**Background**

Rehabilitation clinics teach people to walk again after stroke or spinal injury. Doing this by hand takes two or three therapists, who tire before the patient does. An integrator that equips such clinics needs a treadmill gait trainer with a powered leg exoskeleton and body-weight support. It fits each machine to the customer's room.

**Goals**

- Patients up to 135 kg, with thighs and lower legs of 370 to 450 mm and hips 300 to 450 mm wide.
- Walking at 0.1 to 3.5 km/h on a surface at least 500 mm wide and 1.3 m long.
- Driven hips: 35° flexion, 20° extension. Driven knees: 0 to 65°.
- Weight relief adjustable from 100 to 600 N, changing by no more than 30 N either way as the body rises and falls 40 mm. Lift of 450 mm.
- The pelvis moves up and down freely, against no more than 70 N.
- Patients arrive by wheelchair from one end; nothing of the exoskeleton may then stand in the way.
- Handholds 900 to 1,050 mm above the walking surface, bearing 1,000 N as a pair.
- After a power failure, one person lowers a hanging patient by 300 mm within two minutes, without tools.

**Constraints**

- Floor area when ready for use: 4.4 by 2.0 m. Height: 3.2 m. Mass: 800 kg. No drilling into the floor.
- One 230 V single-phase socket, 16 A.
- The patient's 24-inch screen has a VESA 100 mount.
- IEC 60601-1 and IEC 80601-2-78 apply. Gaps that open and close keep 25 mm for fingers.
- Indoor use, six hours of walking a day.
- 60 machines a year.
- The maker cuts, bends, welds, machines, paints and assembles in house. Its suppliers offer castings, forgings, mouldings, formed plastics, extrusions, springs, sewn goods, circuit boards and standard drives.

---

**What the heaviest patient asks**

135 kg is 1,324 N on the support, and about 1,350 N under one foot. One thigh weighs about 13.5 kg, and one shank with its foot 8.2 kg. With 470 mm links held straight at 40° of flexion, the leg alone asks (13.5 × 0.20 + 8.2 × 0.75) × 9.81 × sin 40° = 56 N m at the hip. The orthosis brings that to an estimated 85 N m.

**One column, so that the way in stays open**

A portal over the belt would carry the hoist well, but its second leg stands where a therapist works. A single column at the rear right, turned 45° to the belt, leaves the rear and the left open. Its boom drops the rope 720 mm in front of the column. That point lies inside the treadmill's four feet, so the patient's weight can't tip the machine and the floor needs no anchors. Two more feet stand under the column's cabinet.

The column is 220 × 360 mm, folded and welded from 5 mm S235. The patient's moment is 1,324 N × 0.83 m = 1,100 N m, or about 14 MPa in the two side webs alone. The 800 kg limit leaves room for steel here. Eight M12 screws join column and outrigger.

**A door that carries the legs**

A fixed frame behind the patient would bar the wheelchair. The exoskeleton therefore hangs on a door that swings 180° about the column. Its post stands 75 mm off the hinge axis, so the door folds behind the column. About 500 N at 0.85 m, over hinges 0.84 m apart, puts about 500 N sideways on each bronze bush, and the door's own weight adds to that. A pin latches the door at both ends, against adjustable rubber buffers.

The pelvis must float. A plain slide with bearings 280 mm apart, loaded 0.8 m out, would drag with nearly 300 N at a friction of 0.1. Ball guides would run freely, but would put 580 mm of open rail behind the patient. Two 500 mm arms in a parallelogram keep the frame upright and turn on lined bushes. A low-friction gas spring carries the weight through a ratio of about 0.27.

**Walking surface**

A belt sliding on a board would add about 340 N of drag at each heel strike (1,350 N × 0.25), which is felt most at 0.1 km/h. Instead, 62 extruded 6061 slats ride on track rollers at a 28 mm pitch. Each slat is 57 mm wide, so each end always stands on two rollers. With the whole foot load where the stiffening fin ends, a slat sees at most 56 N m over 608 mm³, or 93 MPa, against a yield of about 240 MPa. Fatigue at the fin's cut end has yet to be worked out. At 3,720 slats a year, an extrusion die is justified.

A 1.5 kW geared servo, 16:1 in all, gives 9.5 × 16 × 0.9 = 137 N m at the shaft, or 1,300 N at the belt. At 1,500 rpm it runs 3.7 km/h. A light beam 142 mm before the rear cover stops the belt if a foot is carried back.

**Hips and knees without wide motors**

A motor on the hip axis is the simplest drive. With the pads 396 mm apart, though, a 73 mm servo on the side plate would reach 391 mm from the centre before any reducer, and the stop button on the handrail begins at 396 mm. So each joint gets a ball screw lying along the hip arm or the thigh and pushing a lever. The same unit serves all four joints: a 200 W, 48 V servo, a 24:30 belt and a 16 × 5 screw.

- Force: 0.64 × 1.25 × 2π / 0.005 × 0.85 = 850 N rated, 2,540 N peak.
- Hip, 90 mm lever: at least 65 N m rated and 195 N m peak. At 40° of flexion it gives 66 N m rated.
- Knee, 60 mm lever: at least 39 N m rated and 115 N m peak. A level shank asks 8.2 × 0.28 × 9.81 = 23 N m.

The screws have no brake, so a leg can be moved by hand with the power off. Posts with TPU sleeves stop each joint just past its range.

Side plates and links are milled 6061, and each pivot is a 20 mm stainless shaft in two 6004 bearings. The thigh sets in 10 mm steps with a pin, the shank in a clamped slot. At the hip's highest peak torque, 228 N m, a short thigh's cuff pulls 970 N. With the cuff's middle 142 mm from the link's, its 16 mm rod of S355 then sees 107 N m and 265 MPa, below its yield of 355 MPa. Drawn 40 mm further out, it would see 970 N × 0.15 m = 146 N m and 362 MPa, past yield, and its groove weakens it more. That setting needs a thicker rod or a lower peak torque before release, and is then to be tested.

The covers are vacuum-formed 3 mm ABS with 3° of draft and generous radii. At 120 of each a year, injection moulds would hardly be used.

**Weight relief**

A counterweight for 600 N is 61 kg. At 3.5 km/h the body bobs about 1.6 times a second, and 20 mm either way would then add about 124 N of inertia. Springs add almost none.

The rope passes under a sheave on a sliding plate held down by two springs of 1.93 N/mm, so each spring's force nearly equals the rope's. The plate moves half as far as the patient: 20 mm × 0.5 × 1.93 = 19 N. A servo and ball screw shift the springs' lower ends by 300 mm. That changes the relief by 300 × 1.93 = 580 N, from 82 to about 660 N beyond the hanger's weight.

The worm-geared winch gives 78 N m on a 43 mm radius: 1,810 N at 45 mm/s. The rope is 6 mm HMPE that breaks at 30 kN. It suits the 90 mm sheaves, which are tight for steel rope of that size. Without power, a pull knob couples a handwheel that lowers the patient 5.4 mm a turn and holds when released.

**Handrails**

Rails on front posts would stand in the patient's view. Each rail reaches forward from one rear post of 45 × 5 mm stainless tube, set in 20 mm steps. At 500 N each and 532 mm of reach, the post carries 266 N m, or 65 MPa across its height holes.

**Power and cables**

An isolating transformer feeds all drives, and only 48 V and 24 V reach the exoskeleton. The stop buttons open two separate safe-torque-off channels and the contactor. The leg cables follow the door near its hinge, hang in a loop to each hip arm and loop again outside each hip, so every joint that they cross has slack.

**Assembly and service**

The order is treadmill, column with hoist and electrics, boom, treadmill covers, handrail posts, door, pelvic frame, then legs built on a bench. The leg cables go in before the leg covers and cuffs. Handrail arms, screen, the rest of the column's panels, ramp and harness follow. The cover over the belt drive lifts off with its handrail standing, and the column's rear panel bares the electrical plate.

**Check against the brief**

- Patient of 135 kg: met by the hoist, with 1,810 N against 1,324 N and the hanger's 31 N. A leg held out at 40° exceeds the hip's rated torque by more than a quarter, so the controller limits long holds: it lowers the leg before the motor's effective current over a minute exceeds its rated 5.7 A.
- Leg lengths: met, 350 to 470 mm.
- Hip width: narrowly missed. Above 445 mm the controller shortens the back swing to clear the handrail posts; above 496 mm it doesn't drive the legs. At 445 mm the ankle rod passes the post's sleeve only 2 mm clear. With 25 mm for fingers, the handrail posts must stand at least 5 + 2 × (25 − 2) = 51 mm further apart, on wider chassis flanges; a wide chair needs more, to be worked out. The narrow end, 300 mm, is met: the leg carriers then stand 59 mm from the middle, and would meet the frame's stem only at 42 mm.
- Speed and surface: met, 3.7 km/h, 582 mm wide, 1.43 m long up to the light beam.
- Joint ranges: met, 40° and 21° at the hip, 75° at the knee, each joint moved alone, with up to 445 mm between the hip pads. With long thighs, the controller also ends a back swing with a sharply bent knee short of the handrail posts.
- Relief: range met, 82 to about 660 N. The springs' stretch of 50 to 350 mm gives 97 to 676 N on the rope, or 66 to 645 N beyond the hanger's weight, and the sliding plate's weight adds about 16 N to both ends. Springs 10 mm shorter would start at 101 N, and any initial tension wound into closed coils would add more, so the low end would miss 100 N. These have open coils and so no initial tension. The springs vary by 19 N of the 30 N allowed; whether rope and bush friction stays within the other 11 N is to be tested.
- Lift: met, 500 mm.
- Free pelvis: about 55 N at the lowest position, if the suspended weight is 500 N; to be tested.
- Wheelchair access: met for the exoskeleton, which folds away with the door, but only partly for the chair. The ramp is steep at 7.3°, because a 1:12 ramp would need 3.4 m and break the floor limit. A chair can run away on it, so the ramp starts at the rear cover, without a landing: 0.287 m over 2.24 m. There 155 kg of patient and chair pull with 193 N, instead of 303 N on a ramp of 11.5° behind a landing; whether one helper holds them safely is to be tested. If not, the buyer must be asked for floor for a longer ramp. The handrail feet leave 610 mm between them, so a wide chair stops there.
- Handholds: height met, 870 to 1,090 mm. The load is met as a pair; one rail taking all 1,000 N would reach 187 MPa in a post with a 3 mm wall, close to the tube's yield. Stroke patients lean on one side, so the post's tube has a 5 mm wall, which brings this down to 131 MPa.
- Lowering by hand: 56 turns for 300 mm, about a minute; to be tested.
- Size: met, about 4.3 × 1.7 m and 2.9 m high. The door's sweep needs free floor beyond that.
- Mass: likely met, on estimates of 660 to 720 kg; to be weighed.
- No floor drilling: met.
- Supply: not shown yet. 2,300 W is 10 A only at a power factor of 1, and the drives' rectifiers draw more. The current must be measured against the socket's 16 A, the breaker's 13 A and the transformer's 2,500 VA.
- Screen mount: met, VESA 100.
- Finger gaps: missed at the knee, whose lever moves in an open slot with 13 mm at each side. Missed at the hip too, where the thigh bar closes on its stops inside an open slot 52 mm wide. Sewn gaiters must close both slots; how they are cut and fixed, so that they fold through 75° at the knee and 61° at the hip without being caught, has to be worked out. Behind the shortest thigh, a hip stop just past 25° would leave only 22 mm. The hip's rear stop therefore acts at 22° and the drive ends at 21°, so that 28 mm are left even with the stop's sleeve squeezed by 3°.
- Standards and six-hour duty: to be tested.

One more weak spot would be the pair of clamp collars that stop the spring plate whenever a patient hangs with full weight. Alone, they would hold by friction, with 1.1 kN each at rest, and a slip would drop the patient. So a steel tube on each guide rod props the collar against the socket under the shelf above, with 3 MPa in its wall. The pair still needs a proof load.

**What still holds up the release**

The model that follows has neither the gaiters at knee and hip nor the posts' wider spacing yet, nor a thicker cuff rod or a lower peak torque at the hip. The controller's limits on long holds, hip width and back swing are software, which the model doesn't contain, and are still to be tested. All of these hold up its release.

design.py (build123d, millimetres) builds the pieces and their assembly, and ends with product, the parts list, where each made piece names the folder of its shop programs. Its other words: bodies: what moves as one, the first standing still; joins: how the copies of a body hold; joints: a tree, each at 0 in the pose drawn; stops: copies that meet at the end of a range; loops: pins that close a linkage; couples: gears, screws, belts and cables; springs: their two ends; cables: drawn only; order: each copy with the way it comes from, and how far; show: about six seconds of the product at work; carries: the load of its use; yearly: how many are made in a year; spec: the ratings, loads, sizes and flows of such a product; drives: what moves each axis; tools: tool points with their payload; harnesses: wires and cables with their ends, holds and runs, cut to length. Part 1 of 6:

FILE: design.py
"""Gait training robot: two powered leg orthoses on a swing door, over a slat treadmill, under a weight-support hoist.

The patient walks toward -y and has +x on the left. The therapist's column stands at 45 degrees, at the rear right.
"""

import functools
from contextlib import contextmanager
from math import acos, asin, atan2, copysign, cos, degrees, dist, hypot, pi, radians, sin, sqrt, tan

from build123d import *


# ---- Treadmill
DECK_Z, SKIRT_Z, DECK_X, BELT_X = 292, 80, 435, 295
SKIN, SKIN_R = 2, 28
SHAFT_Y, REAR_SHAFT_Y, SHAFT_Z, SHAFT_D = 795, 735, 160, 30
BELT_Y, BELT_RUN = (REAR_SHAFT_Y - SHAFT_Y) / 2, SHAFT_Y + REAR_SHAFT_Y
WHEEL_R, WHEEL_TEETH, WHEEL_X, WHEEL_W, WHEEL_BORE = 103.5, 33, 275, 25, 55  # AT20 teeth
BAND_T, BAND_W = 7, 50  # the 3 mm back of an AT20 belt and 4 mm of backing
SLATS, SLAT_PITCH, SLAT_W, SLAT_T, TREAD_T = 62, 60, 57, 8, 8
SLAT_X, TREAD_X = WHEEL_X + BAND_W, 291
SLAT_SCREWS, NUT_DEPTH = [(301, 0), (317, 0)], 4.5  # the screws go 4 into the backing's nut plates; the cords lie 5.5 deep
WEB_X, WEB_T, FLANGE_X, CHASSIS_Z = 340, 5, 406, (86, DECK_Z - SKIN)
WEB_OUT = WEB_X + WEB_T
ROLLER_D, ROLLER_PITCH, ROLLERS = 22, 28, 52  # each end of a slat always stands on two
ROLLER_YS = [ROLLER_PITCH * (k - (ROLLERS - 1) / 2) for k in range(ROLLERS)]
ROLLER_Z, ROLLER_RAIL_T, ROLLER_RAIL_H = SHAFT_Z + WHEEL_R - ROLLER_D / 2, 12, 30
CROSS_YS, CONDUIT, MOTOR_HOLE = (-250, 160, 445), (300, 130), (-400, 160)
UNIT_BOLT, UNIT_TIP, UNIT_H = 58.5, 74, 38  # UCFL206 flanged bearing unit
GEAR_Y, GEAR_BOLT, GEAR_SLIDE, GEAR_SHAFT = -553, 46, 5, 25
DRIVE_X, DRIVE_W, DRIVE_R = 388, 30, (29.9, 60.4)  # HTD 8M, 24 and 48 teeth
FOOT_X, FOOT_YS, GUARD_SCREWS = 378, (-400, 835), [(365, -750), (365, -460)]
FRONT_Y, FRONT_Z, FRONT_BEAM = (-940, -1072, -1120), 278, 100
REAR_Y, TIE_BAR = (782, 872), (950, 125)
SILL_Y, SILL_T, SILL_BEAM, SILL_X, SILL_SCREWS = REAR_Y[0], 6, (30, 40), (331.5, 339.5), [(812, 264), (857, 264)]  # its blunt edge is 3 to 6 from the treads, and the gap widens behind it
COVER_SCREWS = [(376, -712), (397, -745), (358, -745), (368, 233), (392, 200), (364, 162), (364, 565), (358, 740), (358, 662)]
BEAM_LEAD, COVER_JOINT = (-360, 640), 290  # the beam crosses 142 before the rear cover: the belt runs 20 until it is seen, and 100 more
LEDGE_Y, LEDGE_T, LEDGE_SCREWS = 775, 5, [(y, 274.5) for y in (-750, -640, -470, -300, -150, 0, 150, 300, 470, 640, 750)]  # 3 clear of the slats and their screws
REAR_SCREWS, FRONT_SCREWS = [(378, 812)], [(-250, -1008), (250, -1008)]
RAMP_Y, RAMP_RUN, RAMP_ANGLE, RAMP_T, MAT_T = 874, 2190, 7.3, 3, 3
RAMP_Z = DECK_Z - MAT_T - 2

# ---- Column: its own x points at the patient from its front face, -y is the therapist's side
COLUMN_ANGLE, COLUMN_OUT = -45, 700
COLUMN = Rot(0, 0, COLUMN_ANGLE) * Pos(-COLUMN_OUT, 0, 0)
COL_D, COL_Y, COL_T, COL_TOP, SEAM_Z, THROAT_Z = 220, 180, 5, 2400, 1778, 2290
COL_IN = COL_Y - COL_T
CAB_X, CAB_Z, BASE_Z = -402, (480, 556), (85, 100)
CAB_SCREWS, CAB_FEET = [(-378, 458), (-246, 518), (-378, 112), (-246, 112)], [(-372, -125), (-372, 125)]
FOOT_BOLTS = [(y, z) for y in (-130, -15, 70, 135) for z in (128, 258)]
OUTRIGGER_YS, OUTRIGGER_Z, OUTRIGGER_H, CABLE_PORT = (-130, 70), 170, 140, (-66, 200)
OUTRIGGER_SCREWS, OUTRIGGER_TOP_SCREW = [(34, 116), (220, 116)], (34, -140)
PANEL_SCREWS = [(y, z) for y in (-135, 135) for z in (502, 1036, 1570)]
TOP_PANEL_SCREWS = [(-17, 1804), (-17, 2045)]
BACK_SCREWS = [(y, z) for y in (-158, 158) for z in (600, 1390, 2180)]
DISPLAY_AT, KNOB_AT, ROCKER_AT, KEY_AT, HOOK_AT = (-113, 1457), (-82, 1528), (-111, 1371), (-177, 1684), (-190, 1617)
GROMMET_AT, PENDANT_AT, INLET_AT, LABEL_AT = (-103, 685), (-103, 394), (-168, 147), (-150, 232)
INLET_HOLE, INLET_SCREW, INLET_BLADES = (16.5, 12.5), 21, [(-6.5, -4), (6.5, -4), (0, 4)]  # IEC 60320 C20
SHELF_T, SHELF_X, SHELF_ZS = 12, (-115, -15), (568, 1750, 2200)
ROPE_X, ROPE_D, SHEAVE_R, FORK_H, FORK_BOLT = -60, 6, 45, 70, 14
SPLICE_D, GUIDE_BORE, GUIDE_D, GUIDE_NUT = 8.5, 13, 24, 12  # the rope over the 300 of its buried splice
SHEAVE_GROOVE = SPLICE_D / 2 + 0.25
GROOVE_R, THIMBLE_R, THIMBLE_W, THIMBLE_Z, EYE_T = 3.3, 15, 10, 22, 5
SOCKET_END, SOCKET_L, ROD_PLAY = 14, 34, 4
GUIDE_Y, SPRING_Y, SLIDER_T = 102, 58, 20
FLOAT_Z, FLOAT_TRAVEL, FLOAT_POINTER = 1530, 50, 5
TENSION_Z, TENSION_TRAVEL, TENSION_POINTER = 780, 150, -79
ANCHOR_H, PLUG_L, NUT_BOLT, SUPPORT_BOLTS, LANTERN_H, TENSION_MOTOR_L = 30, 20, 13.5, [(22, 0), (0, 22), (-22, 0), (0, -22)], 62, 120
ROPE_CELL_H, CELL_BOLT, RANGER_AT, RANGER_D = 25, 36, (-44, -75), 18
LOOM_PORT, EARTH_AT = (-165, 520), (-100, -140)
SPRING_L = FLOAT_Z - TENSION_Z - SLIDER_T - 2 * ANCHOR_H
DRUM_D, DRUM_Y, DRUM_L, WINCH_H = 80, 97, 66, 80
HAND_DRIVE, RELEASE_AT, RELEASE_STROKE, WINCH_HEAD_Y = (-63, 235), (-63, 130), 10, 70  # on the winch
WINCH_HEAD_Z = (RELEASE_AT[1] - 17, HAND_DRIVE[1] + 30)
WINCH_AT = (ROPE_X - (DRUM_D + ROPE_D) / 2 - 10, 35)
WINCH_FEET = [(x, y) for x in (-112, 72) for y in (-28, 28)]
WINCH_WALL, WINCH_Z = COL_Y - WINCH_AT[1], BASE_Z[1] + WINCH_H
TRANSFORMER_AT, TRANSFORMER_FEET = (-285, -72), [(x, y) for x in (-50, 50) for y in (-55, 55)]
BOOM_Z, BOOM_X, BOOM_T, SHIM_T = (2215, 2735, 2900), 820, 4, 1.5
BOOM_Y = COL_Y + SHIM_T
BOOM_BOLTS = [(x, z) for x in (-185, -110, -45) for z in (2310, 2370)]
BOOM_SCREW, BOOM_BAR_Z, DROP = (-200, 2228), BOOM_Z[2] - 33, (720, -20)
BOOM_SHEAVES, LID_XS, LID_Y = (ROPE_X + SHEAVE_R, DROP[0] - SHEAVE_R), (80, 770), 140

# ---- Electrical plate
PLATE_X, PLATE_Y, PLATE_T = SHELF_X[0] - 4, 140, 4
PLATE_SCREWS = (-130, 130)
CASE_Y, LONG_CASE_Y, CASE_EAR = (-115, 0), (-145, 25), 9
AC_DRIVE_ZS = {"belt": 1030, "hoist": 1200, "tension": 1370}
LEG_DRIVE_ZS = {"right hip": 1555, "right knee": 1610, "left hip": 1665, "left knee": 1720}
LIMITER_Z, BREAKER_Z, SUPPLY_Z, CONTACTOR_Z, LEG_SUPPLY_Z, CONTROLLER_Z, BOARD_Y, BOARD_Z = 625, 700, 800, 900, 1490, 1850, -55, 2060
BREAKER_NOSE = ((-85, -49), 22.5)
TIE_ZS = (1930, 1720, 1550, 1250, 1050, 850, 640)
PLATE_LANES = {"motor": (64, TIE_ZS[-2:]), "leg": (95, TIE_ZS), "signal": (125, TIE_ZS)}  # y and heights of the tie mounts
WALL_LANES = {"panel": (-150, TIE_ZS), "mains": (-188, TIE_ZS[-2:])}  # x and heights
SAFETY_BOARD, SAFETY_HOLES, TERMINAL_PITCH = (110, 190), [(s * x, y) for s in (-1, 1) for x, y in ((49, -89), (36, 0), (49, 89))], 3.81
JOINT_BOARD, JOINT_HOLES, BOARD_T, BOARD_GAP = (60, 44), [(-26, 0), (26, 0)], 1.6, 6
LEG_BUS = "+24V_LEG GND CANH CANL"
JOINT_SOCKETS = {"J1": (16, LEG_BUS), "J2": (2, LEG_BUS), "J3": (-15, "+3V3 CELL_P CELL_N GND GND")}  # place on the edge, nets
SAFETY_SOCKETS = {  # edge, place on it, nets
    "J1": (1, -74, "+24V GND"), "J10": (1, -60, "+24V_SCR GND"), "J9": (1, -45, "+24V_SYS GND BEAM"), "J6": (1, -27, "ARMED STOP1_B ARMED STOP2_B"),
    "J7": (1, -8, "STOP1_B STOP1_C STOP2_B STOP2_C"), "J8": (1, 8, "ENABLE GND"), "J4": (1, 28, LEG_BUS), "J5": (1, 47, LEG_BUS), "J3": (1, 70, "+24V_DRV GND DRIVE_H DRIVE_L STO_A STO_B"),
    "J11": (-1, -66, "+24V_PC GND"), "J16": (-1, -48, "+24V_SYS GND ROPE"), "J15": (-1, -30, "+24V_SYS GND TRAVEL"), "J14": (-1, -12, "+24V_SYS UP DOWN"),
    "J12": (-1, 10, "+24V_SYS GND CANH CANL"), "J13": (-1, 32, "+24V_SYS KEYED KEYED ARMED"), "J2": (-1, 66, "+24V_SYS GND CANH CANL DRIVE_H DRIVE_L")}

# ---- Door, parallelogram and pelvic frame
HINGE_AT, DOOR_Z, DOOR_BEAM, LUG_T, STRAP_T = (-205, 300), (700, 1540), (50, 90), 15, 10
DOOR_CRANK, DOOR_PLAY = 75, 4  # the post stands off the hinge, so that the door folds behind the column; end play under the upper lug
DOOR_SWING, LATCH_ANGLE, LATCH_R = 180, 270, 66
DOOR_STOP_X, DOOR_STOP_Z, DOOR_STOP_D, DOOR_STOP_H, DOOR_STOP_BAR = 80, 1300, 40, 20, (50, 20)
MAST_X, MAST_T, MAST_Y, MAST_Z = 70, 6, (968, 1145), (612, 1540)
ARM_ROOT, ARM_GAP, ARM_L, ARM_W, FORK_X = (1005, 1430), 280, 500, 50, 30
ARM_ANGLE, ARM_RANGE = 6.5, (-15, 65)  # the hips come down to 750 above the belt, for the shortest legs
BUFFER_D, BUFFER_RISE = 70, 72
WELD_PLAY = 0.4  # more room at each side of a welded fork, and under the clip of its pin
GAS_ROOT, GAS_ALONG, GAS_LUG, GAS_EYE_X = (997, 1010), 440, 30, 6.25
LOCK_R, LOCK_PIN, LOCK_STROKE = 70, 10, 12
DOOR_BEAM_ZS, MAST_SCREWS = (755, 1395), [(1070, 1480), (1125, 1480)]
PELVIS = Pos(0, 295, 1360)
PELVIS_H, PELVIS_BACK, CROSS_T, END_X, END_T, STEM_X = 68, 50, 12, 247, 15, 12
RAIL_D, RAIL_ZS, FRAME_SCREWS, UPRIGHT_T = 20, (-45, 45), (-55, -20, 20, 55), 15
CARRIER_X, CARRIER_OFFSET, BRACKET_Y, BRACKET_Z = 30, 173, 83, -133
BRACKET_BOLTS = [(x, z) for x in (-18, 18) for z in (-22, 22)]
BACK_PAD, BACK_PAD_Y, HIP_PAD, PAD_T = (120, 70), -180, (55, 60), 22
PAD_TRAVEL, PAD_ROD_L, PAD_INDEX_Y, PAD_STOP_Y = (-20, 40), 130, -135, -105  # 153 to 93 behind the hips' axis
STEM_Y, STEM_Z, PELVIS_STRAP, STRAP_BIGHT = -150, (-17, 15), (70, 130), 160  # the stem and the strap's bight
WIDTH_HEAD, WIDTH_HEAD_X, WIDTH_HEAD_SCREWS, WIDTH_TAPE_T = (18, 35), 51, [(-11, 20), (11, 20)], 1.7  # the head's place is from the carrier's middle

# ---- Legs: each link's own z runs up the link, its origin on the joint
LEG_X, HIP_Y, HIP_Z = 280, -42, 1222
POSE = {"right": (-1, 7, 42), "left": (1, 10, 8)}  # side, hip flexion, knee flexion
HIP_RANGE, KNEE_RANGE = (-21, 40), (0, 75)
THIGH_L, SHANK_L, LINK_RANGE = 390, 390, (350, 470)
LINK_X, PLATE_IN, PLATE_OUT, BOSS_IN, COVER_X, COVER_T, COVER_SEAM = 12, 32, 38, 24, 58, 3, 0.6
BAR_Y, BAR_L, GUIDE_Z, GUIDE_X, GUIDE_BACK = (-3, 27), 305, (100, 160, 235), 20, 56
HIP_LEVER, KNEE_LEVER = (45, -78), (-46, 38.5)  # levers of 90 and 60
MAGNET_SEAT = 1
JOINT_SEAT = 42.02  # 42 H7 for a 6004 bearing, which slides in with retaining compound
SPIGOT_D, SPIGOT_L, DOWEL_D, DOWEL_DEPTH = 12, 3, 5, 10
HIP_DOWELS, GUIDE_DOWELS = [(380, 28), (380, -18)], [(12, 129), (42, 133)]
FORK_W, KNEE_FORK, STOP_GROOVE = 14.2, 22, 4.5
HIP_TRUNNION, KNEE_TRUNNION = (158, -25), (-46, 127)
HIP_STOPS, KNEE_STOPS, STOP_D = [(-39, -21), (43.5, -3.5)], [(40, 13), (-16.5, 53)], 16  # 1 to 2 degrees past each end of the range
HIP_TIES = {"back": ((385, -47), 0), "under": ((314, -72), -40)}
HIP_BLOCK_Y, HIP_BLOCK_SCREWS = (350, 420), [(362, 25), (362, -15), (392, 5)]
GUIDE_SCREWS, GIB_SCREWS, GIB_T = [(12, 110), (12, 148), (42, 148)], [(x, z) for x in (-16, 16) for z in (130, 162, 195, 227)], 4
HIP_STANDOFFS, THIGH_STANDOFFS = [(80, 22), (120, 22), (330, 22)], [(-18, -58), (22, 45), (42, 183)]
HIP_PANEL, PANEL_SINK = [(195, -95, 10), (385, -78, 10), (385, 32, 10), (195, 32, 10)], 2
PANEL_FACE = COVER_X - PANEL_SINK + 0.15  # the sheet thins less on the panel's floor
INDEX_AT, INDEX_PITCH, THIGH_ROD, THIGH_STOP_Z = (12, 175), 10, (39, 115), 180
SHANK_Y, SHANK_BAR, SHANK_CLAMPS, SHANK_SLIDER, CALF_Z, ANKLE_UP = 10, 262, (-215, -250), 16, -170, 60
SLIDER_X, SADDLE_T = LINK_X - 0.3, 7
CLAMP_H, CLAMP_ROD, CLAMP_SCREW = 30, 12, 15
ROD_D, ROD_L, ROD_GROOVE, ROD_PLATE_T, HOOK_THREAD = 16, (168, 105), 2, 6, 12  # bright bar h9
TOMMY_D, TOMMY_L, TOMMY_IN = 6, 60, 6
CUFF_X, CUFF_T, CUFF_H, SHELL_T, SHELL_H, BUCKLE_T = 142, 6, 38, 6, 35, 6
CUFFS = {"thigh": (62, 30, THIGH_ROD[0]), "calf": (56, 15, SHANK_Y + CLAMP_ROD), "ankle": (48, 15, CLAMP_ROD - SHANK_Y)}  # radius, half the flat, the rod's y
CUFF_SETTINGS, CUFF_SCREW = range(-20, 21, 10), 19  # fore and aft of the line through the joints
SHELL_ENDS, CUFF_BAR, CUFF_BAR_T, CUFF_BAR_SINK, LINER_T = (14, 18), (6, 28), 3, 2.5, 6  # the bars sink into the band
CUFF_RIVET, CUFF_RIVETS = 6, [(y, z) for y in (-20, -2) for z in (-17, 17)]
LIFTER_Y, LIFTER_Z, LIFTER_SCREW, LIFTER_STRAP, LIFTER_SPRING = -150, -120, 9, 215, 60
LIFTER_TAIL = 120 + LINK_RANGE[1] - SHANK_L  # behind the strap; let out for the longest shank, it still passes the buckle
SLING_X, SLING_Z, SLING_R, EYELET_D, EYELET_EDGE, EYELET_SAG = 45, (-84, -12), 18, 5, 6, 1.07

# ---- Ball screw actuator, the same at hips and knees: z along the screw, origin on the trunnions
LEAD, HOUSING_X, HOUSING_Z, MOTOR_Y, MOTOR_BOLT, CAP_BOLT = 5, 31, 9, -59.8, 24.75, 21
PULLEY_R, PULLEY_TEETH, PINION_R, PINION_TEETH, PULLEY_Z = 23.3, 30, 18.5, 24, (-23, -11)  # HTD 5M
ROD_END_L, CELL_H, LEG_MOTOR_L, MOTOR_SOCKET, SIDE_PLAY = 43, 18, 73, (18, 6), 0.05

# ---- Handrails, screen and therapist's station
SLEEVE_D, SLEEVE_WALL, DISC_T = 65, 5, 10
DISC_BOLTS = [(0, -42), (0, 42), (32, -27), (32, 27)]
POST_AT, POST_D, POST_CRANK, POST_TOP, POST_FOOT, POST_SLEEVE_Z, POST_CLAMP_Z = (362, 367), 45, 80, 1190, 302, 696, 640
POST_TRAVEL, POST_PITCH, POST_SCREW, POST_CONE, POST_BOSS = 235, 20, 25, 5.2, 12
POST_KEY, POST_KEY_T, POST_KEY_L, PISTON_PINS = 10, 3, 350, (20, 75)
CAP_H, CAP_NOTCH = 47, (20, 40.5)
BUSH_SCREW, NUT_PLATE_T, JACK_X, GRIP_PIN = 14, 10, 8, 34
POST_LIFT, PISTON_PIN, POST_LEAD_X = {"right": 0, "left": 20}, 20, POST_AT[0] + 3
POST_LEAD_HOLE = 16
RAIL_PIN_Z, RAIL_LEAD_Z, GRIP_SCREWS, STOP_SCREW = 20, 42, (18, 50), 33
RAIL_Z, RAIL_L, GRIP_Z, GRIP_Y, GRIP_L, GRIP_D, GRIP_BEND, GRIP_TILT, STOP_Y = 1128, 375, 1156, -165, 300, 28, 45, 22, -92
STOP_KNOCKOUT = 22  # the blind cable entry in the stop button's front
FOAM_D = 35  # the left rail stands 20 higher than the right, whose lowest setting leaves fingers 25 over the thigh at full flexion
POLE_AT, POLE_D, POLE_TOP, POLE_SLEEVE_Z, POLE_SCREWS, POLE_HOLE_Z = (360, -1008), 40, 1965, 756, (336, 665, 695), 1680
SCREEN_CLAMP_Z, SCREEN_LUG, SCREEN_LUG_ANGLE, SCREEN_ARM, SCREEN_ARM_H = 1795, 52, 200, 240, 30
SCREEN_AT, SCREEN_NECK, KNUCKLE_H, VESA, VESA_T = (-22, -925), 74, 34, 50, 16  # VESA 100
STATION_X, STATION_OUT, STATION_ZS, STATION_D, STATION_BOLT = -97, 60, (865, 1170), 40, 16
TRAY_AT, TRAY_ANGLE, TRAY_Z, TRAY_T, TRAY_END, HOLSTER_AT = (-1005, 345), -98, 1015, 5, 290, (225, 125)
TRAY_TILT, TRAY_FOLD, TRAY_BOLT = 10, 100, (100, 135)

# ---- Hanger and harness
HANGER_Z, HOOK_X, HOOK_Y, HOOK_Z, HOOK_L, YOKE_Z = 2320, 150, 110, 2195, 92.3, -25
VEST_X, VEST_Y, VEST_CORNER, VEST_R, VEST_GAP, VEST_T, VEST_Z = 155, 115, 76, 24, 30, 4, (1296, 1510, 1590)
WEBBING, CHEST_ZS, WAIST_Z, GROIN_X, GROIN_Z, GROIN_PAD = 2, (1335, 1400, 1465), 1228, 49, 1030, 48
ADJUSTER_Z, TAPE_Z, TAPE_W, TAPE_IN = 2030, 1030, 30, 8  # the thigh cuffs' buckles pass outside the tapes on their way up to park

# ---- Materials and finishes
STEEL, S355, SHEET, C45, INOX, INOX_BAR = "mild steel S235", "structural steel S355", "steel DC01", "steel C45", "stainless steel 304", "stainless steel 303"
ALU, ALU_SHEET, ALU_PROFILE, POM = "aluminium 6061-T6", "aluminium 5052-H32", "aluminium 6063-T6", "acetal (POM)"
WHITE, BLACK, SILVER, ZINC, CHROME = "#eef0ee paint", "#1c1c1e paint", "anodised aluminium", "zinc steel", "polished stainless steel"
CLOTH, RUBBER, PLASTIC, GREY = "#151517 fabric", "black rubber", "black plastic", "#8c9094 plastic"
PITCH = {3: 0.5, 4: 0.7, 5: 0.8, 6: 1, 8: 1.25, 10: 1.5, 12: 1.75, 16: 2}
CLEAR = {3: 3.4, 4: 4.5, 5: 5.5, 6: 6.6, 8: 9, 10: 11, 12: 13.5}
COARSE_M5 = 5.8  # ISO 273 coarse, for long rows of screws into a weldment
LEAD_IN = 0.5


# ======== Features. A sketch across X has the coordinates (y, z), across Y (x, z) and across Z (x, y).
CUT, KEEP, CENTRE = Mode.SUBTRACT, Mode.INTERSECT, [(0, 0)]
PIECES, NOTED = {}, []


def piece(name, entry):
    """Lists a piece under its name, and keeps with its function the holes and threads that it was given."""
    PIECES[name] = entry

    def listed(function):
        @functools.cache
        @functools.wraps(function)
        def make():
            NOTED.clear()
            shape = function()
            make.holes = list(NOTED)
            threads = [{"male": h["kind"] == "thread", "d": h["d"], "pitch": h["pitch"], "from": list(h["at"]), "to": list(h["at"] + h["along"] * h["depth"])}
                       for h in NOTED if h["pitch"]]
            if threads and "bought" in entry:
                entry["threads"] = threads
            return shape
        make.name, make.entry = name, entry
        return make
    return listed


def made(name, material, finish, **more):
    return piece(name, {"folder": name.lower().replace(" ", "_"), "material": material, "finish": finish, **more})


def bought(name, what, finish=None, grams=None, material=None, **more):
    given = {"finish": finish, "grams": grams, "material": material}
    return piece(name, {"bought": what, **{k: v for k, v in given.items() if v}, **more})


def point(axis, at, u=0, v=0):
    return Vector({"X": (at, u, v), "Y": (u, at, v), "Z": (u, v, at)}[axis])


def across(axis, at):
    return {"X": Plane.YZ.offset(at), "Y": Plane.XZ.offset(-at), "Z": Plane.XY.offset(at)}[axis]


def polar(r, angle):
    return r * cos(radians(angle)), r * sin(radians(angle))


def square(half):
    return [(u, v) for u in (-half, half) for v in (-half, half)]


def both(spots):
    return [(side * u, v) for side in (-1, 1) for u, v in spots]


def shifted(spots, u, v):
    return [(a + u, b + v, *r) for a, b, *r in spots]


def span(size):
    return tuple(sorted(size)) if isinstance(size, tuple) else (-size, size)


def oblong(u, v, r=0):
    """Corners of a rectangle; a size is a half width or (from, to)."""
    (u0, u1), (v0, v1) = span(u), span(v)
    return [(u0, v0, r), (u1, v0, r), (u1, v1, r), (u0, v1, r)]


def rounded_path(spots, radii, closed):
    """Straights through the spots, with a tangent arc at each corner that has a radius."""
    edges, ends = [], []
    for k, (p, r) in enumerate(zip(spots, radii)):
        if not r:
            ends.append((p, p))
            continue
        a, b = (spots[k - 1] - p).normalized(), (spots[(k + 1) % len(spots)] - p).normalized()
        half = acos(a.dot(b)) / 2
        ends.append((p + a * (r / tan(half)), p + b * (r / tan(half))))
        edges.append((2 * k, Edge.make_three_point_arc(ends[-1][0], p + (a + b).normalized() * (r / sin(half) - r), ends[-1][1])))
    for k in range(len(spots) - (not closed)):
        after = (k + 1) % len(spots)
        a, b = ends[k][1], ends[after][0]
        if (b - a).length > 1e-5:
            assert (b - a).dot(spots[after] - spots[k]) > 0, f"radii overlap after {spots[k]}"
            edges.append((2 * k + 1, Edge.make_line(a, b)))
    return Wire([edge for _, edge in sorted(edges, key=lambda e: e[0])])


def sketch(corners):
    """A face from corners (u, v) or (u, v, radius)."""
    if sum(a[0] * b[1] - b[0] * a[1] for a, b in zip(corners, [*corners[1:], corners[0]])) < 0:
        corners = corners[::-1]
    return Face(rounded_path([Vector(*c[:2]) for c in corners], [c[2] if len(c) > 2 else 0 for c in corners], True))


def pad(axis, a, b, corners, mode=Mode.ADD):
    """Extrudes a sketch from a to b along the axis."""
    face = sketch(corners) if isinstance(corners, list) else corners
    return extrude(across(axis, min(a, b)) * face, abs(b - a), dir=point(axis, 1), mode=mode)


def block(x, y, z, r=0, mode=Mode.ADD):
    return pad("Z", *span(z), oblong(x, y, r), mode)


def boss(axis, d, a, b, at=CENTRE, mode=Mode.ADD):
    return pad(axis, a, b, Sketch([Pos(u, v) * Face(Wire.make_circle(d / 2)) for u, v in at]), mode)


def hexagon(flats, a, b, mode=Mode.ADD):
    return pad("Z", a, b, [polar(flats / sqrt(3), 60 * k) for k in range(6)], mode)


def turned(*profile, mode=Mode.ADD):
    """Revolves corners (diameter, z) or (diameter, z, radius) about Z."""
    return revolve(Plane.XZ * sketch([(d / 2, *rest) for d, *rest in profile]), Axis.Z, mode=mode)


def ring(d, bore, a, b):
    return turned((bore, a), (d, a), (d, b), (bore, b))


def note(kind, axis, d, a, b, at, blind=False, pitch=0):
    found = [dict(kind=kind, d=d, at=point(axis, a, u, v), along=point(axis, 1 if b > a else -1), depth=abs(b - a), blind=blind, pitch=pitch) for u, v in at]
    NOTED.extend(found)
    return found


def drilled(axis, d, a, b, at=CENTRE, blind=False, kind="drill", pitch=0):
    """Holes from a to b. A blind one ends in the drill's point, three pitches past its thread or 1 mm past its reamed length."""
    tools = []
    for hole in note(kind, axis, d, a, b, at, blind, pitch):
        deep, core = hole["depth"], d - {"drill": 0, "ream": 0.2, "tap": round(pitch - 0.01, 1)}[kind]
        floor = deep + {"drill": 0, "ream": 1, "tap": 3 * pitch}[kind]
        end = [*([(core / 2, deep), (core / 2, floor)] if floor > deep else []), (0, floor + 0.3 * core)] if blind else [(0, deep)]
        tool = Solid.revolve(Plane.XZ * sketch([(0, 0), (d / 2, 0), (d / 2, deep), *end]), 360, Axis.Z)
        tools.append(Plane(hole["at"], z_dir=hole["along"]).location * tool)
    add(tools, mode=CUT)


def tapped(axis, d, a, b, at=CENTRE, blind=False, pitch=None):
    drilled(axis, d, a, b, at, blind, "tap", pitch or PITCH[d])


def reamed(axis, d, a, b, at=CENTRE, blind=False):
    drilled(axis, d, a, b, at, blind, "ream")


def lead_in(axis, d, face, way, at=CENTRE, shaft=False):
    """The chamfer at the mouth of a bore, or at the end of a shaft; from the face, the metal lies that way along the axis."""
    r, c = d / 2, LEAD_IN
    corners = [(r - c, 0), (r + c, 0), (r + c, 2 * c)] if shaft else [(0, 0), (r + c, 0), (r - c, 2 * c), (0, 2 * c)]
    edges = note("shaft end" if shaft else "mouth", axis, d, face, face + way * c, at)
    add([Plane(e["at"], z_dir=e["along"]).location * Solid.revolve(Plane.XZ * sketch(corners), 360, Axis.Z) for e in edges], mode=CUT)


def stud(axis, d, a, b, at=CENTRE, pitch=None):
    """An outside thread, plain at its major diameter."""
    note("thread", axis, d, a, b, at, pitch=pitch or PITCH[d])
    boss(axis, d, a, b, at)


def beside(path, t, closed=False):
    """The corners that lie t to the left of a path, each with 1 where the path turns left and -1 where it turns right."""
    spots, out = [Vector(*c[:2]) for c in path], []
    for k, p in enumerate(spots):
        a = (p - spots[k - 1] if k or closed else spots[1] - p).normalized()
        b = (spots[(k + 1) % len(spots)] - p).normalized() if k < len(spots) - 1 or closed else a
        q = p + Vector(-a.Y - b.Y, a.X + b.X) * (t / (1 + a.dot(b)))
        out.append((q.X, q.Y, 1 if a.cross(b).Z > 0 else -1))
    return out


def folded(axis, a, b, path, t, r=None):
    """Sheet from a to b along the axis: one face follows the path, the other lies t to its left. r, or a corner's third number, is the inside radius."""
    near, far = [], []
    for k, (corner, (u, v, turn)) in enumerate(zip(path, beside(path, t))):
        inside = corner[2] if len(corner) > 2 else r or abs(t)
        radii = (0, 0) if k in (0, len(path) - 1) else (inside + abs(t), inside) if turn * t > 0 else (inside, inside + abs(t))
        near.append((*corner[:2], radii[0]))
        far.append((u, v, radii[1]))
    return pad(axis, a, b, near + far[::-1])


def pointed(axis, before, tip, half, length):
    """Cuts the last straight of a band, from before to its tip, to a blunt point."""
    tip, along = point(axis, 0, *tip), point(axis, 0, *tip) - point(axis, 0, *before)
    plane = Plane(tip, x_dir=along, z_dir=along.cross(point(axis, 1)))
    for side in (-1, 1):
        extrude(plane * sketch([(0, side * 2), (0, side * half), (-length, side * half)]), 5, both=True, mode=CUT)


def bent(spots, r, d, bore=0):
    """Rod or tube swept through the spots, with bends of centre-line radius r."""
    spots = [Vector(p) for p in spots]
    path = rounded_path(spots, [0, *[r] * (len(spots) - 2), 0], False)
    section = Face(Wire.make_circle(d / 2), [Wire.make_circle(bore / 2)] if bore else [])
    return sweep(Plane(spots[0], z_dir=spots[1] - spots[0]) * section, path)


def box_tube(axis, a, b, w, h, wall):
    pad(axis, a, b, oblong(w / 2, h / 2, 2 * wall))
    pad(axis, a, b, oblong(w / 2 - wall, h / 2 - wall, wall), CUT)


def dome(plane, corners, height, edge, draft=0, inset=0):
    """The solid of a formed shell that is open at the plane: drafted sides and a rounded edge. The corners run anticlockwise."""
    rim = sketch([(u, v, c[2] - turn * inset) for c, (u, v, turn) in zip(corners, beside(corners, inset, True))])
    lump = Solid.extrude_taper(rim, (0, 0, abs(height) - inset), draft) if draft else Solid.extrude(rim, (0, 0, abs(height) - inset))
    lump = lump.fillet(edge - inset, lump.faces().sort_by(Axis.Z)[-1].edges())
    return plane.location * (lump if height > 0 else lump.mirror(Plane.XY))


def band(axis, a, b, first, second, t):
    """An endless belt round two wheels (u, v, radius)."""
    way = degrees(atan2(second[1] - first[1], second[0] - first[0]))
    wrap = degrees(acos((first[2] - second[2]) / dist(first[:2], second[:2])))
    for more, mode in ((t, Mode.ADD), (0, CUT)):
        p, q = ([Vector(*w[:2]) + Vector(*polar(w[2] + more, way + turn)) for turn in turns] for w, turns in ((first, (wrap, 180, -wrap)), (second, (-wrap, 0, wrap))))
        pad(axis, a, b, Face(Wire([Edge.make_three_point_arc(*p), Edge.make_line(p[2], q[0]), Edge.make_three_point_arc(*q), Edge.make_line(q[2], p[0])])), mode)


# ======== Standard parts
SCREW_KINDS = {"ISO4762": "Cap screw", "ISO7380": "Button screw", "ISO4026": "Set screw"}
CAP_HEAD = {3: (5.5, 2.5), 4: (7, 3), 5: (8.5, 4), 6: (10, 5), 8: (13, 6), 10: (16, 8), 12: (18, 10)}
BUTTON_HEAD = {3: (5.7, 2), 4: (7.6, 2.5), 5: (9.5, 3), 6: (10.5, 4), 8: (14, 5), 10: (17.5, 6)}


@functools.cache
def screw(code):
    standard, size = code.split()
    d, length = map(int, size[1:].split("x"))

    @bought(f"{SCREW_KINDS[standard]} {size}", code, "zinc steel" if standard == "ISO7380" else None)
    def make_screw():
        shank = [(0, -length), (d - 1, -length), (d, 0.5 - length), (d, 0)]
        with BuildPart() as p:
            if standard == "ISO4762":
                (head, key), top = CAP_HEAD[d], d
                turned(*shank, (head, 0), (head, 0.9 * top), (0.9 * head, top), (0, top))
            elif standard == "ISO7380":
                (head, key), top = BUTTON_HEAD[d], 0.55 * d
                turned(*shank, (head, 0), (head, 0.2 * top), (1.25 * key, top), (0, top))
            else:
                key, top = d / 2, 0
                turned(*shank, (0, 0))
            hexagon(key, top - 0.4 * d, top, CUT)
        return p.part
    return make_screw


def nut(d, flats, high):
    @bought(f"Nut M{d}", f"ISO4032 M{d}")
    def make_nut():
        with BuildPart() as p:
            hexagon(flats, 0, high)
            boss("Z", d, 0, high, mode=CUT)
        return p.part
    return make_nut


def plain_ring(name, what, d, bore, a, b, *look):
    @bought(name, what, *look)
    def make_ring():
        with BuildPart() as p:
            ring(d, bore, a, b)
        return p.part
    return make_ring


def bearing(name, what, bore, race, d, width, *look):
    return (plain_ring(f"{name} inner ring", what, race, bore, 0, width, *look), plain_ring(f"{name} outer ring", what, d, race + 0.1, 0, width, *look))


def flanged_bush(bore, d, length, flange):
    @bought(f"Flanged bush {bore}", f"wrapped PTFE-lined flanged bush {bore} x {d} x {length}", "bronze", material="phosphor bronze")
    def make_flanged_bush():
        with BuildPart() as p:
            turned((bore + 0.04, 1), (flange, 1), (flange, 0), (d, 0), (d, 1 - length), (bore + 0.04, 1 - length))
        return p.part
    return make_flanged_bush


def e_clip(groove, d, t):
    @bought(f"Retaining clip {groove}", f"DIN6799 {groove}")
    def make_e_clip():
        with BuildPart() as p:
            ring(d, groove, 0, t)
            block((0, d), 0.42 * groove, (0, t), mode=CUT)
        return p.part
    return make_e_clip


def standoff(d, length, flats, tail):
    @bought(f"Standoff M{d}x{length}", f"hexagon standoff, male-female, M{d} x {length}", ZINC, material=STEEL)
    def make_standoff():
        with BuildPart() as p:
            hexagon(flats, 0, length)
            stud("Z", d, 0, -tail)
            tapped("Z", d, length, max(length - 10, 0.8))
        return p.part
    return make_standoff


def plunger(name, pin, d, tail, high=38):
    """An indexing plunger with a rest position: its body and its sprung pin, which is drawn engaged."""
    what = f"indexing plunger with spring and rest position, hardened pin {pin}, M{d}x1.5, knob {high} high"

    @bought(f"{name} body", what, "stainless steel", material=INOX)
    def make_plunger_body():
        with BuildPart() as p:
            hexagon(d + 2, 0, 6)
            boss("Z", d, 6, 22)
            stud("Z", d, 0, -tail, pitch=1.5)
            boss("Z", pin + 0.04, -tail, 22, mode=CUT)
        return p.part

    @bought(f"{name} pin", what, PLASTIC, material=INOX)
    def make_plunger_pin():
        with BuildPart() as p:
            turned((0, -tail - pin - 2), (pin - 0.04, -tail - pin - 2), (pin - 0.04, 22), (d, 22), (d, high - 10), (d + 7, high - 7), (d + 7, high, 3), (0, high))
        return p.part
    return make_plunger_body, make_plunger_pin


def clamp_knob(length, d=24):
    @bought(f"Clamp knob M6x{length}", f"knurled clamping screw with collar M6 x {length}, {d} across", "stainless steel", material=INOX)
    def make_clamp_knob():
        with BuildPart() as p:
            turned((0, 0), (13, 0), (13, 9), (d, 9, 1), (d, 16, 2), (0, 16))
            stud("Z", 6, 0, -length)
        return p.part
    return make_clamp_knob


def clamp_lever(d, length, reach, cone=0):
    @bought(f"Clamp lever M{d}", f"adjustable clamping lever M{d} x {length}, {reach} long, steel screw" + " with cone point" * bool(cone), "chrome", material=STEEL if cone else "zinc")
    def make_clamp_lever():
        with BuildPart() as p:
            turned((0, 0), (2.2 * d, 0), (2.2 * d, 2 * d, 3), (0, 2 * d))
            pad("Z", d, 1.8 * d, [(0, -0.7 * d), (reach, -d, 0.6 * d), (reach, d, 0.6 * d), (0, 0.7 * d)])
            stud("Z", d, 0, cone - length)
            if cone:
                turned((0, cone - length), (d, cone - length), (d / 2, -length), (0, -length))
        return p.part
    return make_clamp_lever


make_nut_10, make_nut_12, make_nut_16 = nut(10, 16, 8.4), nut(12, 18, 10.8), nut(16, 24, 14.8)
JOINT_BEARING = bearing("Joint bearing", "BEARING 6004", 20, 27, 42, 12)
SHEAVE_BEARING = bearing("Sheave bearing", "BEARING 6203", 17, 24.4, 40, 12)
THRUST_BEARING = bearing("Thrust bearing", "matched pair of sealed angular contact ball bearings 71807, 35 x 47 x 14", 35, 40, 47, 14, "steel", 29, "bearing steel 100Cr6")
make_bush_12, make_bush_16, make_bush_20 = flanged_bush(12, 14, 7, 20), flanged_bush(16, 18, 17, 24), flanged_bush(20, 23, 16, 30)
make_slide_bush = plain_ring("Slide bush", "wrapped PTFE-lined bush 20 x 23 x 20", 23, 20.06, 0, 20, "bronze", 15, "phosphor bronze")
make_clip_8, make_clip_12 = e_clip(8, 16, 1), e_clip(12, 23, 1.3)
make_cover_standoff, make_board_standoff = standoff(4, COVER_X - COVER_T - PLATE_OUT, 7, 6), standoff(3, BOARD_GAP, 5.5, 5)
make_panel_standoff = standoff(4, COVER_X - COVER_T - PANEL_SINK - PLATE_OUT, 7, 6)
INDEX_PLUNGER, LOCK_PLUNGER = plunger("Index plunger", 6, 12, 7, 58), plunger("Lock plunger", LOCK_PIN, 16, 15)
make_short_knob, make_long_knob = clamp_knob(16), clamp_knob(35, 32)
make_post_lever, make_screen_lever = clamp_lever(12, POST_SCREW, 130, POST_CONE), clamp_lever(6, 25, 50)


@bought("Clinch nut M4", "CLINCH M4")
def make_clinch_nut():
    with BuildPart() as p:
        turned((4, -0.9), (5.45, -0.9), (5.45, 0), (7.9, 0), (7.9, 2), (4, 2))
    return p.part


def clevis_pin(d, grip):
    """A headed pin with a groove for a DIN 6799 clip; its play comes off the shank."""
    groove, wide = (8, 1.1) if d < 13 else (12, 1.35)
    shank, end = d - 0.04, -grip - wide - 3.5
    with BuildPart() as p:
        turned((0, 3), (d + 4, 3), (d + 5, 2.5), (d + 5, 0), (shank, 0), (shank, end + 0.8), (shank - 1.6, end), (0, end))
        turned((groove, -grip - 0.2), (d, -grip - 0.2), (d, -grip - 0.2 - wide), (groove, -grip - 0.2 - wide), mode=CUT)
    return p.part


# ======== Treadmill
def column_xy(x, y):
    """Where a point of the column's plan lies in the product."""
    return tuple((COLUMN * Pos(x, y)).position)[:2]


def column_reach(x, y):
    """How far it is from the column's front face, at its y, to the product's x."""
    return COLUMN_OUT + x * sqrt(2) - y


def column_notch(gap):
    return [column_xy(x, y) for x, y in ((gap, COL_Y + 2), (-COL_D, COL_Y + 2), (-COL_D, 0), (gap, 0))]


def disc_bolts(side):
    return [(side * (POST_AT[0] + x), POST_AT[1] + y) for x, y in DISC_BOLTS]


def chassis_side(side):
    (low, high), web, out = CHASSIS_Z, side * WEB_X, side * WEB_OUT
    seat, start, end = FRONT_Z - SKIN - FRONT_BEAM, -SHAFT_Y + 20, REAR_Y[1]
    with BuildPart() as p:
        folded("Y", start, end, [(side * FLANGE_X, high), (web, high), (web, low), (side * FLANGE_X, low)], side * WEB_T, 5)
        pad("X", web, out, [(start, low + 13), (start, high - 13), (-SHAFT_Y - 75, high - 55, 40), (-SHAFT_Y - 100, seat), (FRONT_Y[1] + 12, seat), (FRONT_Y[1] + 12, low + 13, 5)])
        pad("X", web, out, [(end, low + 13), (end, high - 55), (TIE_BAR[0] + 30, SHAFT_Z, 20), (TIE_BAR[0] + 30, low + 13, 10)])
        for y, slack in ((-SHAFT_Y, 0), (REAR_SHAFT_Y, 4)):  # the rear shaft slides to tension the belts
            pad("X", web, out, shifted(oblong(22 + slack, 22, 22), y, SHAFT_Z), CUT)
            for bolt in span(UNIT_BOLT):
                pad("X", web, out, shifted(oblong(6.75 + slack, 6.75, 6.75), y + bolt, SHAFT_Z), CUT)
        boss("X", 30.4, web, out, [TIE_BAR, CONDUIT], CUT)
        drilled("X", CLEAR[8], web, out, SILL_SCREWS)
        drilled("X", CLEAR[6], web, out, LEDGE_SCREWS)
        if side > 0:
            for r, spots in ((40.3, CENTRE), (CLEAR[8] / 2, square(GEAR_BOLT))):  # the motor slides to tension the drive belt
                for y, z in shifted(spots, GEAR_Y, SHAFT_Z):
                    pad("X", web, out, shifted(oblong(r + GEAR_SLIDE, r, r), y, z), CUT)
            tapped("Z", 5, low, low + WEB_T, GUARD_SCREWS)
        else:
            boss("X", 50, web, out, [MOTOR_HOLE], CUT)
            pad("Z", low, high, column_notch(2), CUT)
            drilled("Z", 13, high, high - WEB_T, [BEAM_LEAD])
        drilled("Z", POST_LEAD_HOLE, high, high - WEB_T, [(side * POST_LEAD_X, POST_AT[1])])
        drilled("Z", 10, high, high - WEB_T, disc_bolts(side))
        tapped("Z", 5, high, high - WEB_T, [(side * x, y) for x, y in COVER_SCREWS + REAR_SCREWS])
        drilled("Z", 17, low, low + WEB_T, [(side * FOOT_X, y) for y in FOOT_YS])
    return p.part


@made("Chassis side right", STEEL, WHITE)
def make_chassis_side_right():
    return chassis_side(-1)


@made("Chassis side left", STEEL, WHITE)
def make_chassis_side_left():
    return chassis_side(1)


@made("Cross tube", STEEL, WHITE)
def make_cross_tube():
    with BuildPart() as p:
        box_tube("X", -WEB_X, WEB_X, 80, 100, 4)
        drilled("Z", 5, -50, -46)  # vent
    return p.part


@made("Sill plate", STEEL, WHITE)
def make_sill_plate():  # carries the rear cover: 110 MPa under 1350 N on its edge
    with BuildPart() as p:
        block(SILL_X[1], (SILL_Y, REAR_Y[1]), (-SILL_T, 0))
    return p.part


@made("Sill end", STEEL, WHITE)
def make_sill_end():
    top, half = CHASSIS_Z[1] - SILL_T, (SILL_X[1] - SILL_X[0]) / 2
    with BuildPart() as p:
        pad("X", -half, half, oblong((SILL_Y + 8, REAR_Y[1]), (top - SILL_BEAM[1] - 4, top)))
        tapped("X", 8, half, -half, SILL_SCREWS)
    return p.part


@made("Sill beam", STEEL, WHITE)
def make_sill_beam():
    with BuildPart() as p:
        box_tube("X", -SILL_X[0], SILL_X[0], *SILL_BEAM, 3)
        drilled("Z", 5, -SILL_BEAM[1] / 2, 3 - SILL_BEAM[1] / 2)  # vent
    return p.part


@made("Cable conduit", STEEL, WHITE)
def make_cable_conduit():
    with BuildPart() as p:
        ring(30, 26, -WEB_OUT - 5, WEB_OUT + 5)
    return p.part


@made("Tie bar", STEEL, WHITE)
def make_tie_bar():
    end = DECK_X - RAMP_T
    with BuildPart() as p:
        boss("Z", 30, -end, end)
        for side in (-1, 1):
            tapped("Z", 10, side * end, side * (end - 20), blind=True)
    return p.part


def pole_bolts():
    return [(POLE_AT[0] + x, POLE_AT[1] + y) for x, y in square(30)]


@made("Front beam", STEEL, WHITE)
def make_front_beam():
    top = FRONT_BEAM / 2
    with BuildPart() as p:
        box_tube("X", -FLANGE_X, FLANGE_X, FRONT_BEAM, FRONT_BEAM, 5)
        drilled("Z", 10, top, top - 5, shifted(pole_bolts(), 0, -POLE_AT[1]))
        tapped("Z", 5, top, top - 5, shifted(FRONT_SCREWS, 0, -POLE_AT[1]))
        drilled("Z", 35, top, top - 5, [(POLE_AT[0], 0)])
        drilled("Y", 45, top, top - 5, [(-372, 0)])
    return p.part


@made("Post nut plate", STEEL, WHITE)
def make_post_nut_plate():
    with BuildPart() as p:
        block((WEB_OUT + 6 - POST_AT[0], FLANGE_X - POST_AT[0]), 55, (-NUT_PLATE_T, 0), 3)
        tapped("Z", 8, 0, -NUT_PLATE_T, DISC_BOLTS)
        drilled("Z", 20, 0, -NUT_PLATE_T, [(POST_LEAD_X - POST_AT[0], 0)])
    return p.part


@made("Post gusset", STEEL, WHITE)
def make_post_gusset():
    with BuildPart() as p:
        pad("Y", -3, 3, [(0, 0), (0, -100), (8, -100), (50, -8), (50, 0)])
    return p.part


@made("Pole nut plate", STEEL, WHITE)
def make_pole_nut_plate():
    with BuildPart() as p:
        block(FLANGE_X - POLE_AT[0], 39.5, (-NUT_PLATE_T, 0), 3)
        tapped("Z", 8, 0, -NUT_PLATE_T, square(30))
        boss("Z", 50, -NUT_PLATE_T, 0, mode=CUT)
    return p.part


@made("Jack lug", STEEL, WHITE)
def make_jack_lug():
    with BuildPart() as p:
        block((-JACK_X, JACK_X + 2), 20, (0, 12))
        tapped("Z", 8, 12, 0)
    return p.part


@made("Roller rail", STEEL, WHITE)
def make_roller_rail():
    """It is fillet welded along its underside; the stitches on top are dressed flush, for the deck ledge."""
    with BuildPart() as p:
        block(ROLLER_RAIL_T / 2, ROLLER_YS[-1] + 20, ROLLER_RAIL_H / 2)
        tapped("X", 10, ROLLER_RAIL_T / 2, -ROLLER_RAIL_T / 2, [(y, 0) for y in ROLLER_YS], pitch=1)
    return p.part


LEDGE_H = CHASSIS_Z[1] - ROLLER_Z - ROLLER_RAIL_H / 2
LEDGE_SECTION = [(0, 0), (BELT_X + 1 - WEB_X, 0), (BELT_X + 1 - WEB_X, -LEDGE_T), (-ROLLER_RAIL_T, -LEDGE_T), (-ROLLER_RAIL_T, -LEDGE_H), (0, -LEDGE_H)]


@made("Deck ledge", ALU, "#1c1c1e anodised aluminium")
def make_deck_ledge():
    """It stands on the roller rail, and carries the side cover out to its edge: 80 MPa under a step of 1350 N."""
    with BuildPart() as p:
        pad("Y", -LEDGE_Y, LEDGE_Y, LEDGE_SECTION)
        tapped("X", 6, 0, -ROLLER_RAIL_T, shifted(LEDGE_SCREWS, 0, -CHASSIS_Z[1]))
    return p.part

@bought("Track roller", "flanged stud-type track roller, 22 across, sealed, stud M10x1", "steel", 55, "bearing steel 100Cr6")
def make_track_roller():
    gap = WEB_X - ROLLER_RAIL_T - SLAT_X
    with BuildPart() as p:
        turned((0, 0), (15, 0), (15, 0.5), (ROLLER_PITCH - 1, 0.5), (ROLLER_PITCH - 1, gap - 0.5), (ROLLER_D, gap - 0.5), (ROLLER_D, gap + 16), (0, gap + 16))
        stud("Z", 10, 0, 0.5 - ROLLER_RAIL_T, pitch=1)
    return p.part


def outrigger_beam(y):
    end = column_reach(-WEB_OUT, y)
    with BuildPart() as p:
        box_tube("X", 20, end + 30, 50, OUTRIGGER_H, 4)
        pad("Z", -80, 80, [(end + 30, -30), (end + 40, 30), (end - 30, 30)], CUT)
        drilled("Z", 5, -OUTRIGGER_H / 2, 4 - OUTRIGGER_H / 2, [(60, 0)])  # vent
    return p.part


@made("Long outrigger beam", STEEL, WHITE)
def make_long_outrigger_beam():
    return outrigger_beam(OUTRIGGER_YS[0])


@made("Short outrigger beam", STEEL, WHITE)
def make_short_outrigger_beam():
    return outrigger_beam(OUTRIGGER_YS[1])


@made("Outrigger flange", STEEL, WHITE)
def make_outrigger_flange():
    with BuildPart() as p:
        pad("X", 0, 20, oblong((-168, 153), (93, 278), 5))
        boss("X", 70, 0, 20, [CABLE_PORT], CUT)
        tapped("X", 12, 0, 20, FOOT_BOLTS)
    return p.part


def cover_post(top):
    with BuildPart() as p:
        boss("Z", 14, 0, top)
        tapped("Z", 5, top, top - 11, blind=True)
    return p.part


@made("Cover post", STEEL, WHITE)
def make_cover_post():
    return cover_post(COL_Y - SKIN + OUTRIGGER_YS[0] - 25)


@made("Cover pillar", STEEL, WHITE)
def make_cover_pillar():
    return cover_post(DECK_Z - SKIN - OUTRIGGER_Z - OUTRIGGER_H / 2)


@bought("Levelling foot", "levelling foot M16 with rubber pad, 60 across", BLACK, 330, STEEL)
def make_levelling_foot():
    with BuildPart() as p:
        turned((0, 0), (60, 0), (60, 10), (30, 24), (0, 24))
        hexagon(17, 24, 34)
        stud("Z", 16, 34, 115)
    return p.part


@made("Wheel shaft", C45, "blackened steel")
def make_wheel_shaft():  # bright bar 30 h9
    with BuildPart() as p:
        boss("X", SHAFT_D, -WEB_OUT - UNIT_H - 2, DRIVE_X + DRIVE_W)
    return p.part


@made("Belt wheel", ALU, SILVER)
def make_belt_wheel():
    with BuildPart() as p:
        boss("Z", 2 * WHEEL_R, 0, WHEEL_W)
        groove = sketch([(WHEEL_R - 5, -5.2, 4.2), (WHEEL_R + 2, -8.5), (WHEEL_R + 2, 8.5), (WHEEL_R - 5, 5.2, 4.2)])
        pad("Z", 0, WHEEL_W, Sketch([Rot(0, 0, 360 * k / WHEEL_TEETH) * groove for k in range(WHEEL_TEETH)]), CUT)
        boss("Z", 44, 0, WHEEL_W, [polar(64, 60 * k) for k in range(6)], CUT)
        boss("Z", WHEEL_BORE, 0, WHEEL_W, mode=CUT)
    return p.part


def slit_ring(name, what, bore, d, width):
    @bought(name, what, "blackened steel", material=C45)
    def make_slit_ring():
        with BuildPart() as p:
            ring(d, bore, 0, width)
            block((0, d), 0.8, (0, width), mode=CUT)
        return p.part
    return make_slit_ring


make_locking_bush = slit_ring("Locking bush", "keyless locking assembly 30 x 55, slit taper clamp rings with screws, 510 N m", SHAFT_D, WHEEL_BORE + 0.05, WHEEL_W)  # as its screws spread it
make_rod_collar = slit_ring("Rod collar", "slit clamp collar with screw, bore 20", 20, 40, 15)
SHAFT_UNIT = "flanged ball bearing unit UCFL206"


@bought("Bearing unit", SHAFT_UNIT, "#2f5d46 paint", 680, "cast iron")
def make_bearing_unit():
    with BuildPart() as p:
        pad("Z", 0, 13, [(-100, 0, 15), (0, -44, 40), (100, 0, 15), (0, 44, 40)])
        block(UNIT_TIP, 44, (0, 13), mode=KEEP)
        turned((0, 13), (78, 13), (74, 28, 5), (0, 28))
        boss("Z", 42, 0, 28, mode=CUT)
        drilled("Z", CLEAR[12], 0, 13, [(u, 0) for u in span(UNIT_BOLT)])
    return p.part


@bought("Bearing unit inner ring", SHAFT_UNIT, "steel", 170, "bearing steel 100Cr6")
def make_unit_ring():
    with BuildPart() as p:
        ring(41.9, SHAFT_D, 1, UNIT_H)
        tapped("Y", 6, 21, 14, [(0, UNIT_H - 5)])
    return p.part


BELT_SERVO = "AC servo gear motor 230 V 1.5 kW, 9.5 N m at 1500 rpm, planetary gearbox 8:1, with one-cable encoder and 10 N m power-off brake"


@bought("Belt motor", BELT_SERVO, BLACK, 17000, STEEL)
def make_belt_motor():
    with BuildPart() as p:
        block(58, 58, (0, -18), 8)
        boss("Z", 112, -18, -125)
        block(65, 65, (-125, -305), 18)
        boss("Z", 120, -305, -345)  # brake
        boss("Z", 90, -345, -375)
        block((60, 72), 35, (-295, -255), 3)
        boss("Z", 80, 0, 4)
        boss("Z", GEAR_SHAFT + 0.06, 4, -100, mode=CUT)
        tapped("Z", 8, 0, -18, square(GEAR_BOLT))
    return p.part


@bought("Belt motor shaft", BELT_SERVO, "steel", 700, C45)
def make_belt_motor_shaft():
    end = DRIVE_X + DRIVE_W - WEB_X
    with BuildPart() as p:
        boss("Z", GEAR_SHAFT, -99.9, end)
        block((10, 15.5), 4, (end - DRIVE_W, end))
    return p.part


def drive_pulley(teeth, r, bore):
    boss("Z", 2 * r, 0, DRIVE_W)
    boss("Z", 5.2, 0, DRIVE_W, [polar(r - 0.8, 360 * k / teeth) for k in range(teeth)], CUT)
    for z in (0, DRIVE_W - 2):
        boss("Z", 2 * r + 2, z, z + 2)
    boss("Z", bore, 0, DRIVE_W, mode=CUT)


@bought("Small drive pulley", "timing pulley HTD 8M, 24 teeth, bore 25 with keyway and M8 set screw hole", "blackened steel", material=STEEL)
def make_small_pulley():  # 60 MPa on its key at the rated torque, 150 at peak
    with BuildPart() as p:
        drive_pulley(24, DRIVE_R[0], GEAR_SHAFT + 0.02)
        block((0, GEAR_SHAFT / 2 + 3.3), 4.02, (0, DRIVE_W), mode=CUT)
        tapped("Y", 8, DRIVE_R[0], GEAR_SHAFT / 2 - 1, [(0, DRIVE_W / 2)])
    return p.part


@bought("Large drive pulley", f"timing pulley HTD 8M, 48 teeth, bore {WHEEL_BORE} H8 for a locking assembly", "blackened steel", material=STEEL)
def make_large_pulley():  # its locking bush holds 510 N m against the drive's peak of 340
    with BuildPart() as p:
        drive_pulley(48, DRIVE_R[1], WHEEL_BORE)
    return p.part


@made("Belt guard", SHEET, WHITE)
def make_belt_guard():  # closes the side cover under the drive belt
    with BuildPart() as p:
        block((WEB_OUT + 5, DECK_X - SKIN - 3.5), (-SHAFT_Y - 95, FOOT_YS[0] - 35), (-SKIN, 0), 5)
        drilled("Z", CLEAR[5], 0, -SKIN, GUARD_SCREWS)
    return p.part


@bought("Drive belt", "carbon-cord timing belt HTD 776-8M-25", RUBBER, material="rubber")
def make_drive_belt():  # its teeth are left off
    with BuildPart() as p:
        band("X", 2.5, DRIVE_W - 2.5, (GEAR_Y, 0, DRIVE_R[0]), (-SHAFT_Y, 0, DRIVE_R[1]), 3)
    return p.part


@bought("Slat belt", "steel-cord timing belt AT20, 50 x 3720, with belt lock, a 4 mm backing that holds steel nut plates with two M5 each, and the teeth ground off the running zone", RUBBER, 1700, "TPU")
def make_slat_belt():  # its teeth are left off
    with BuildPart() as p:
        band("X", -BAND_W / 2, BAND_W / 2, (-BELT_RUN / 2, 0, WHEEL_R), (BELT_RUN / 2, 0, WHEEL_R), BAND_T)
        nuts = [place * Pos(x - WHEEL_X - BAND_W / 2, 0, 0) for place in slat_places() for x, _ in SLAT_SCREWS]
        with Locations(nuts):
            Cylinder(2.5, 2 * NUT_DEPTH, mode=CUT)
        NOTED.extend(dict(kind="tap", d=5, pitch=PITCH[5], at=n.position, along=(n * Pos(0, 0, -1)).position - n.position, depth=NUT_DEPTH) for n in nuts)
    return p.part


def slat_places():
    """The slats' seats on the back of the belts, evenly spaced along the pitch line."""
    half, run, places = SLATS * SLAT_PITCH / 2, BELT_RUN, []
    for k in range(SLATS):
        lower, s = divmod(k * SLAT_PITCH + 15, half)
        on_wheel = Pos(0, run / 2 - min(s, run), 0) * Rot(180 * max(s - run, 0) / (half - run), 0, 0)
        places.append(Rot(180 * lower, 0, 0) * on_wheel * Pos(0, 0, WHEEL_R + BAND_T))
    return places


SLAT_SECTION = [(SLAT_W / 2, SLAT_T), (-SLAT_W / 2, SLAT_T), (-SLAT_W / 2, 0), (-2.5, 0), (-2.5, -20), (-7, -21), (-7, -26), (7, -26), (7, -21), (2.5, -20), (2.5, 0), (SLAT_W / 2, 0)]
SLAT_FIN_X = WHEEL_X - 3


@made("Slat", ALU, "#1c1c1e anodised aluminium")
def make_slat():
    with BuildPart() as p:
        pad("X", -SLAT_X, SLAT_X, SLAT_SECTION)
        for side in (-1, 1):
            block((side * SLAT_FIN_X, side * SLAT_X), 10, (-30, 0), mode=CUT)
        drilled("Z", CLEAR[5], 0, SLAT_T, both(SLAT_SCREWS))
    return p.part


@made("Tread", "rubber NR", "#7c7c7c rubber")
def make_tread():  # 40 Shore A
    with BuildPart() as p:
        block(TREAD_X, SLAT_W / 2, (0, TREAD_T), 1)
    return p.part
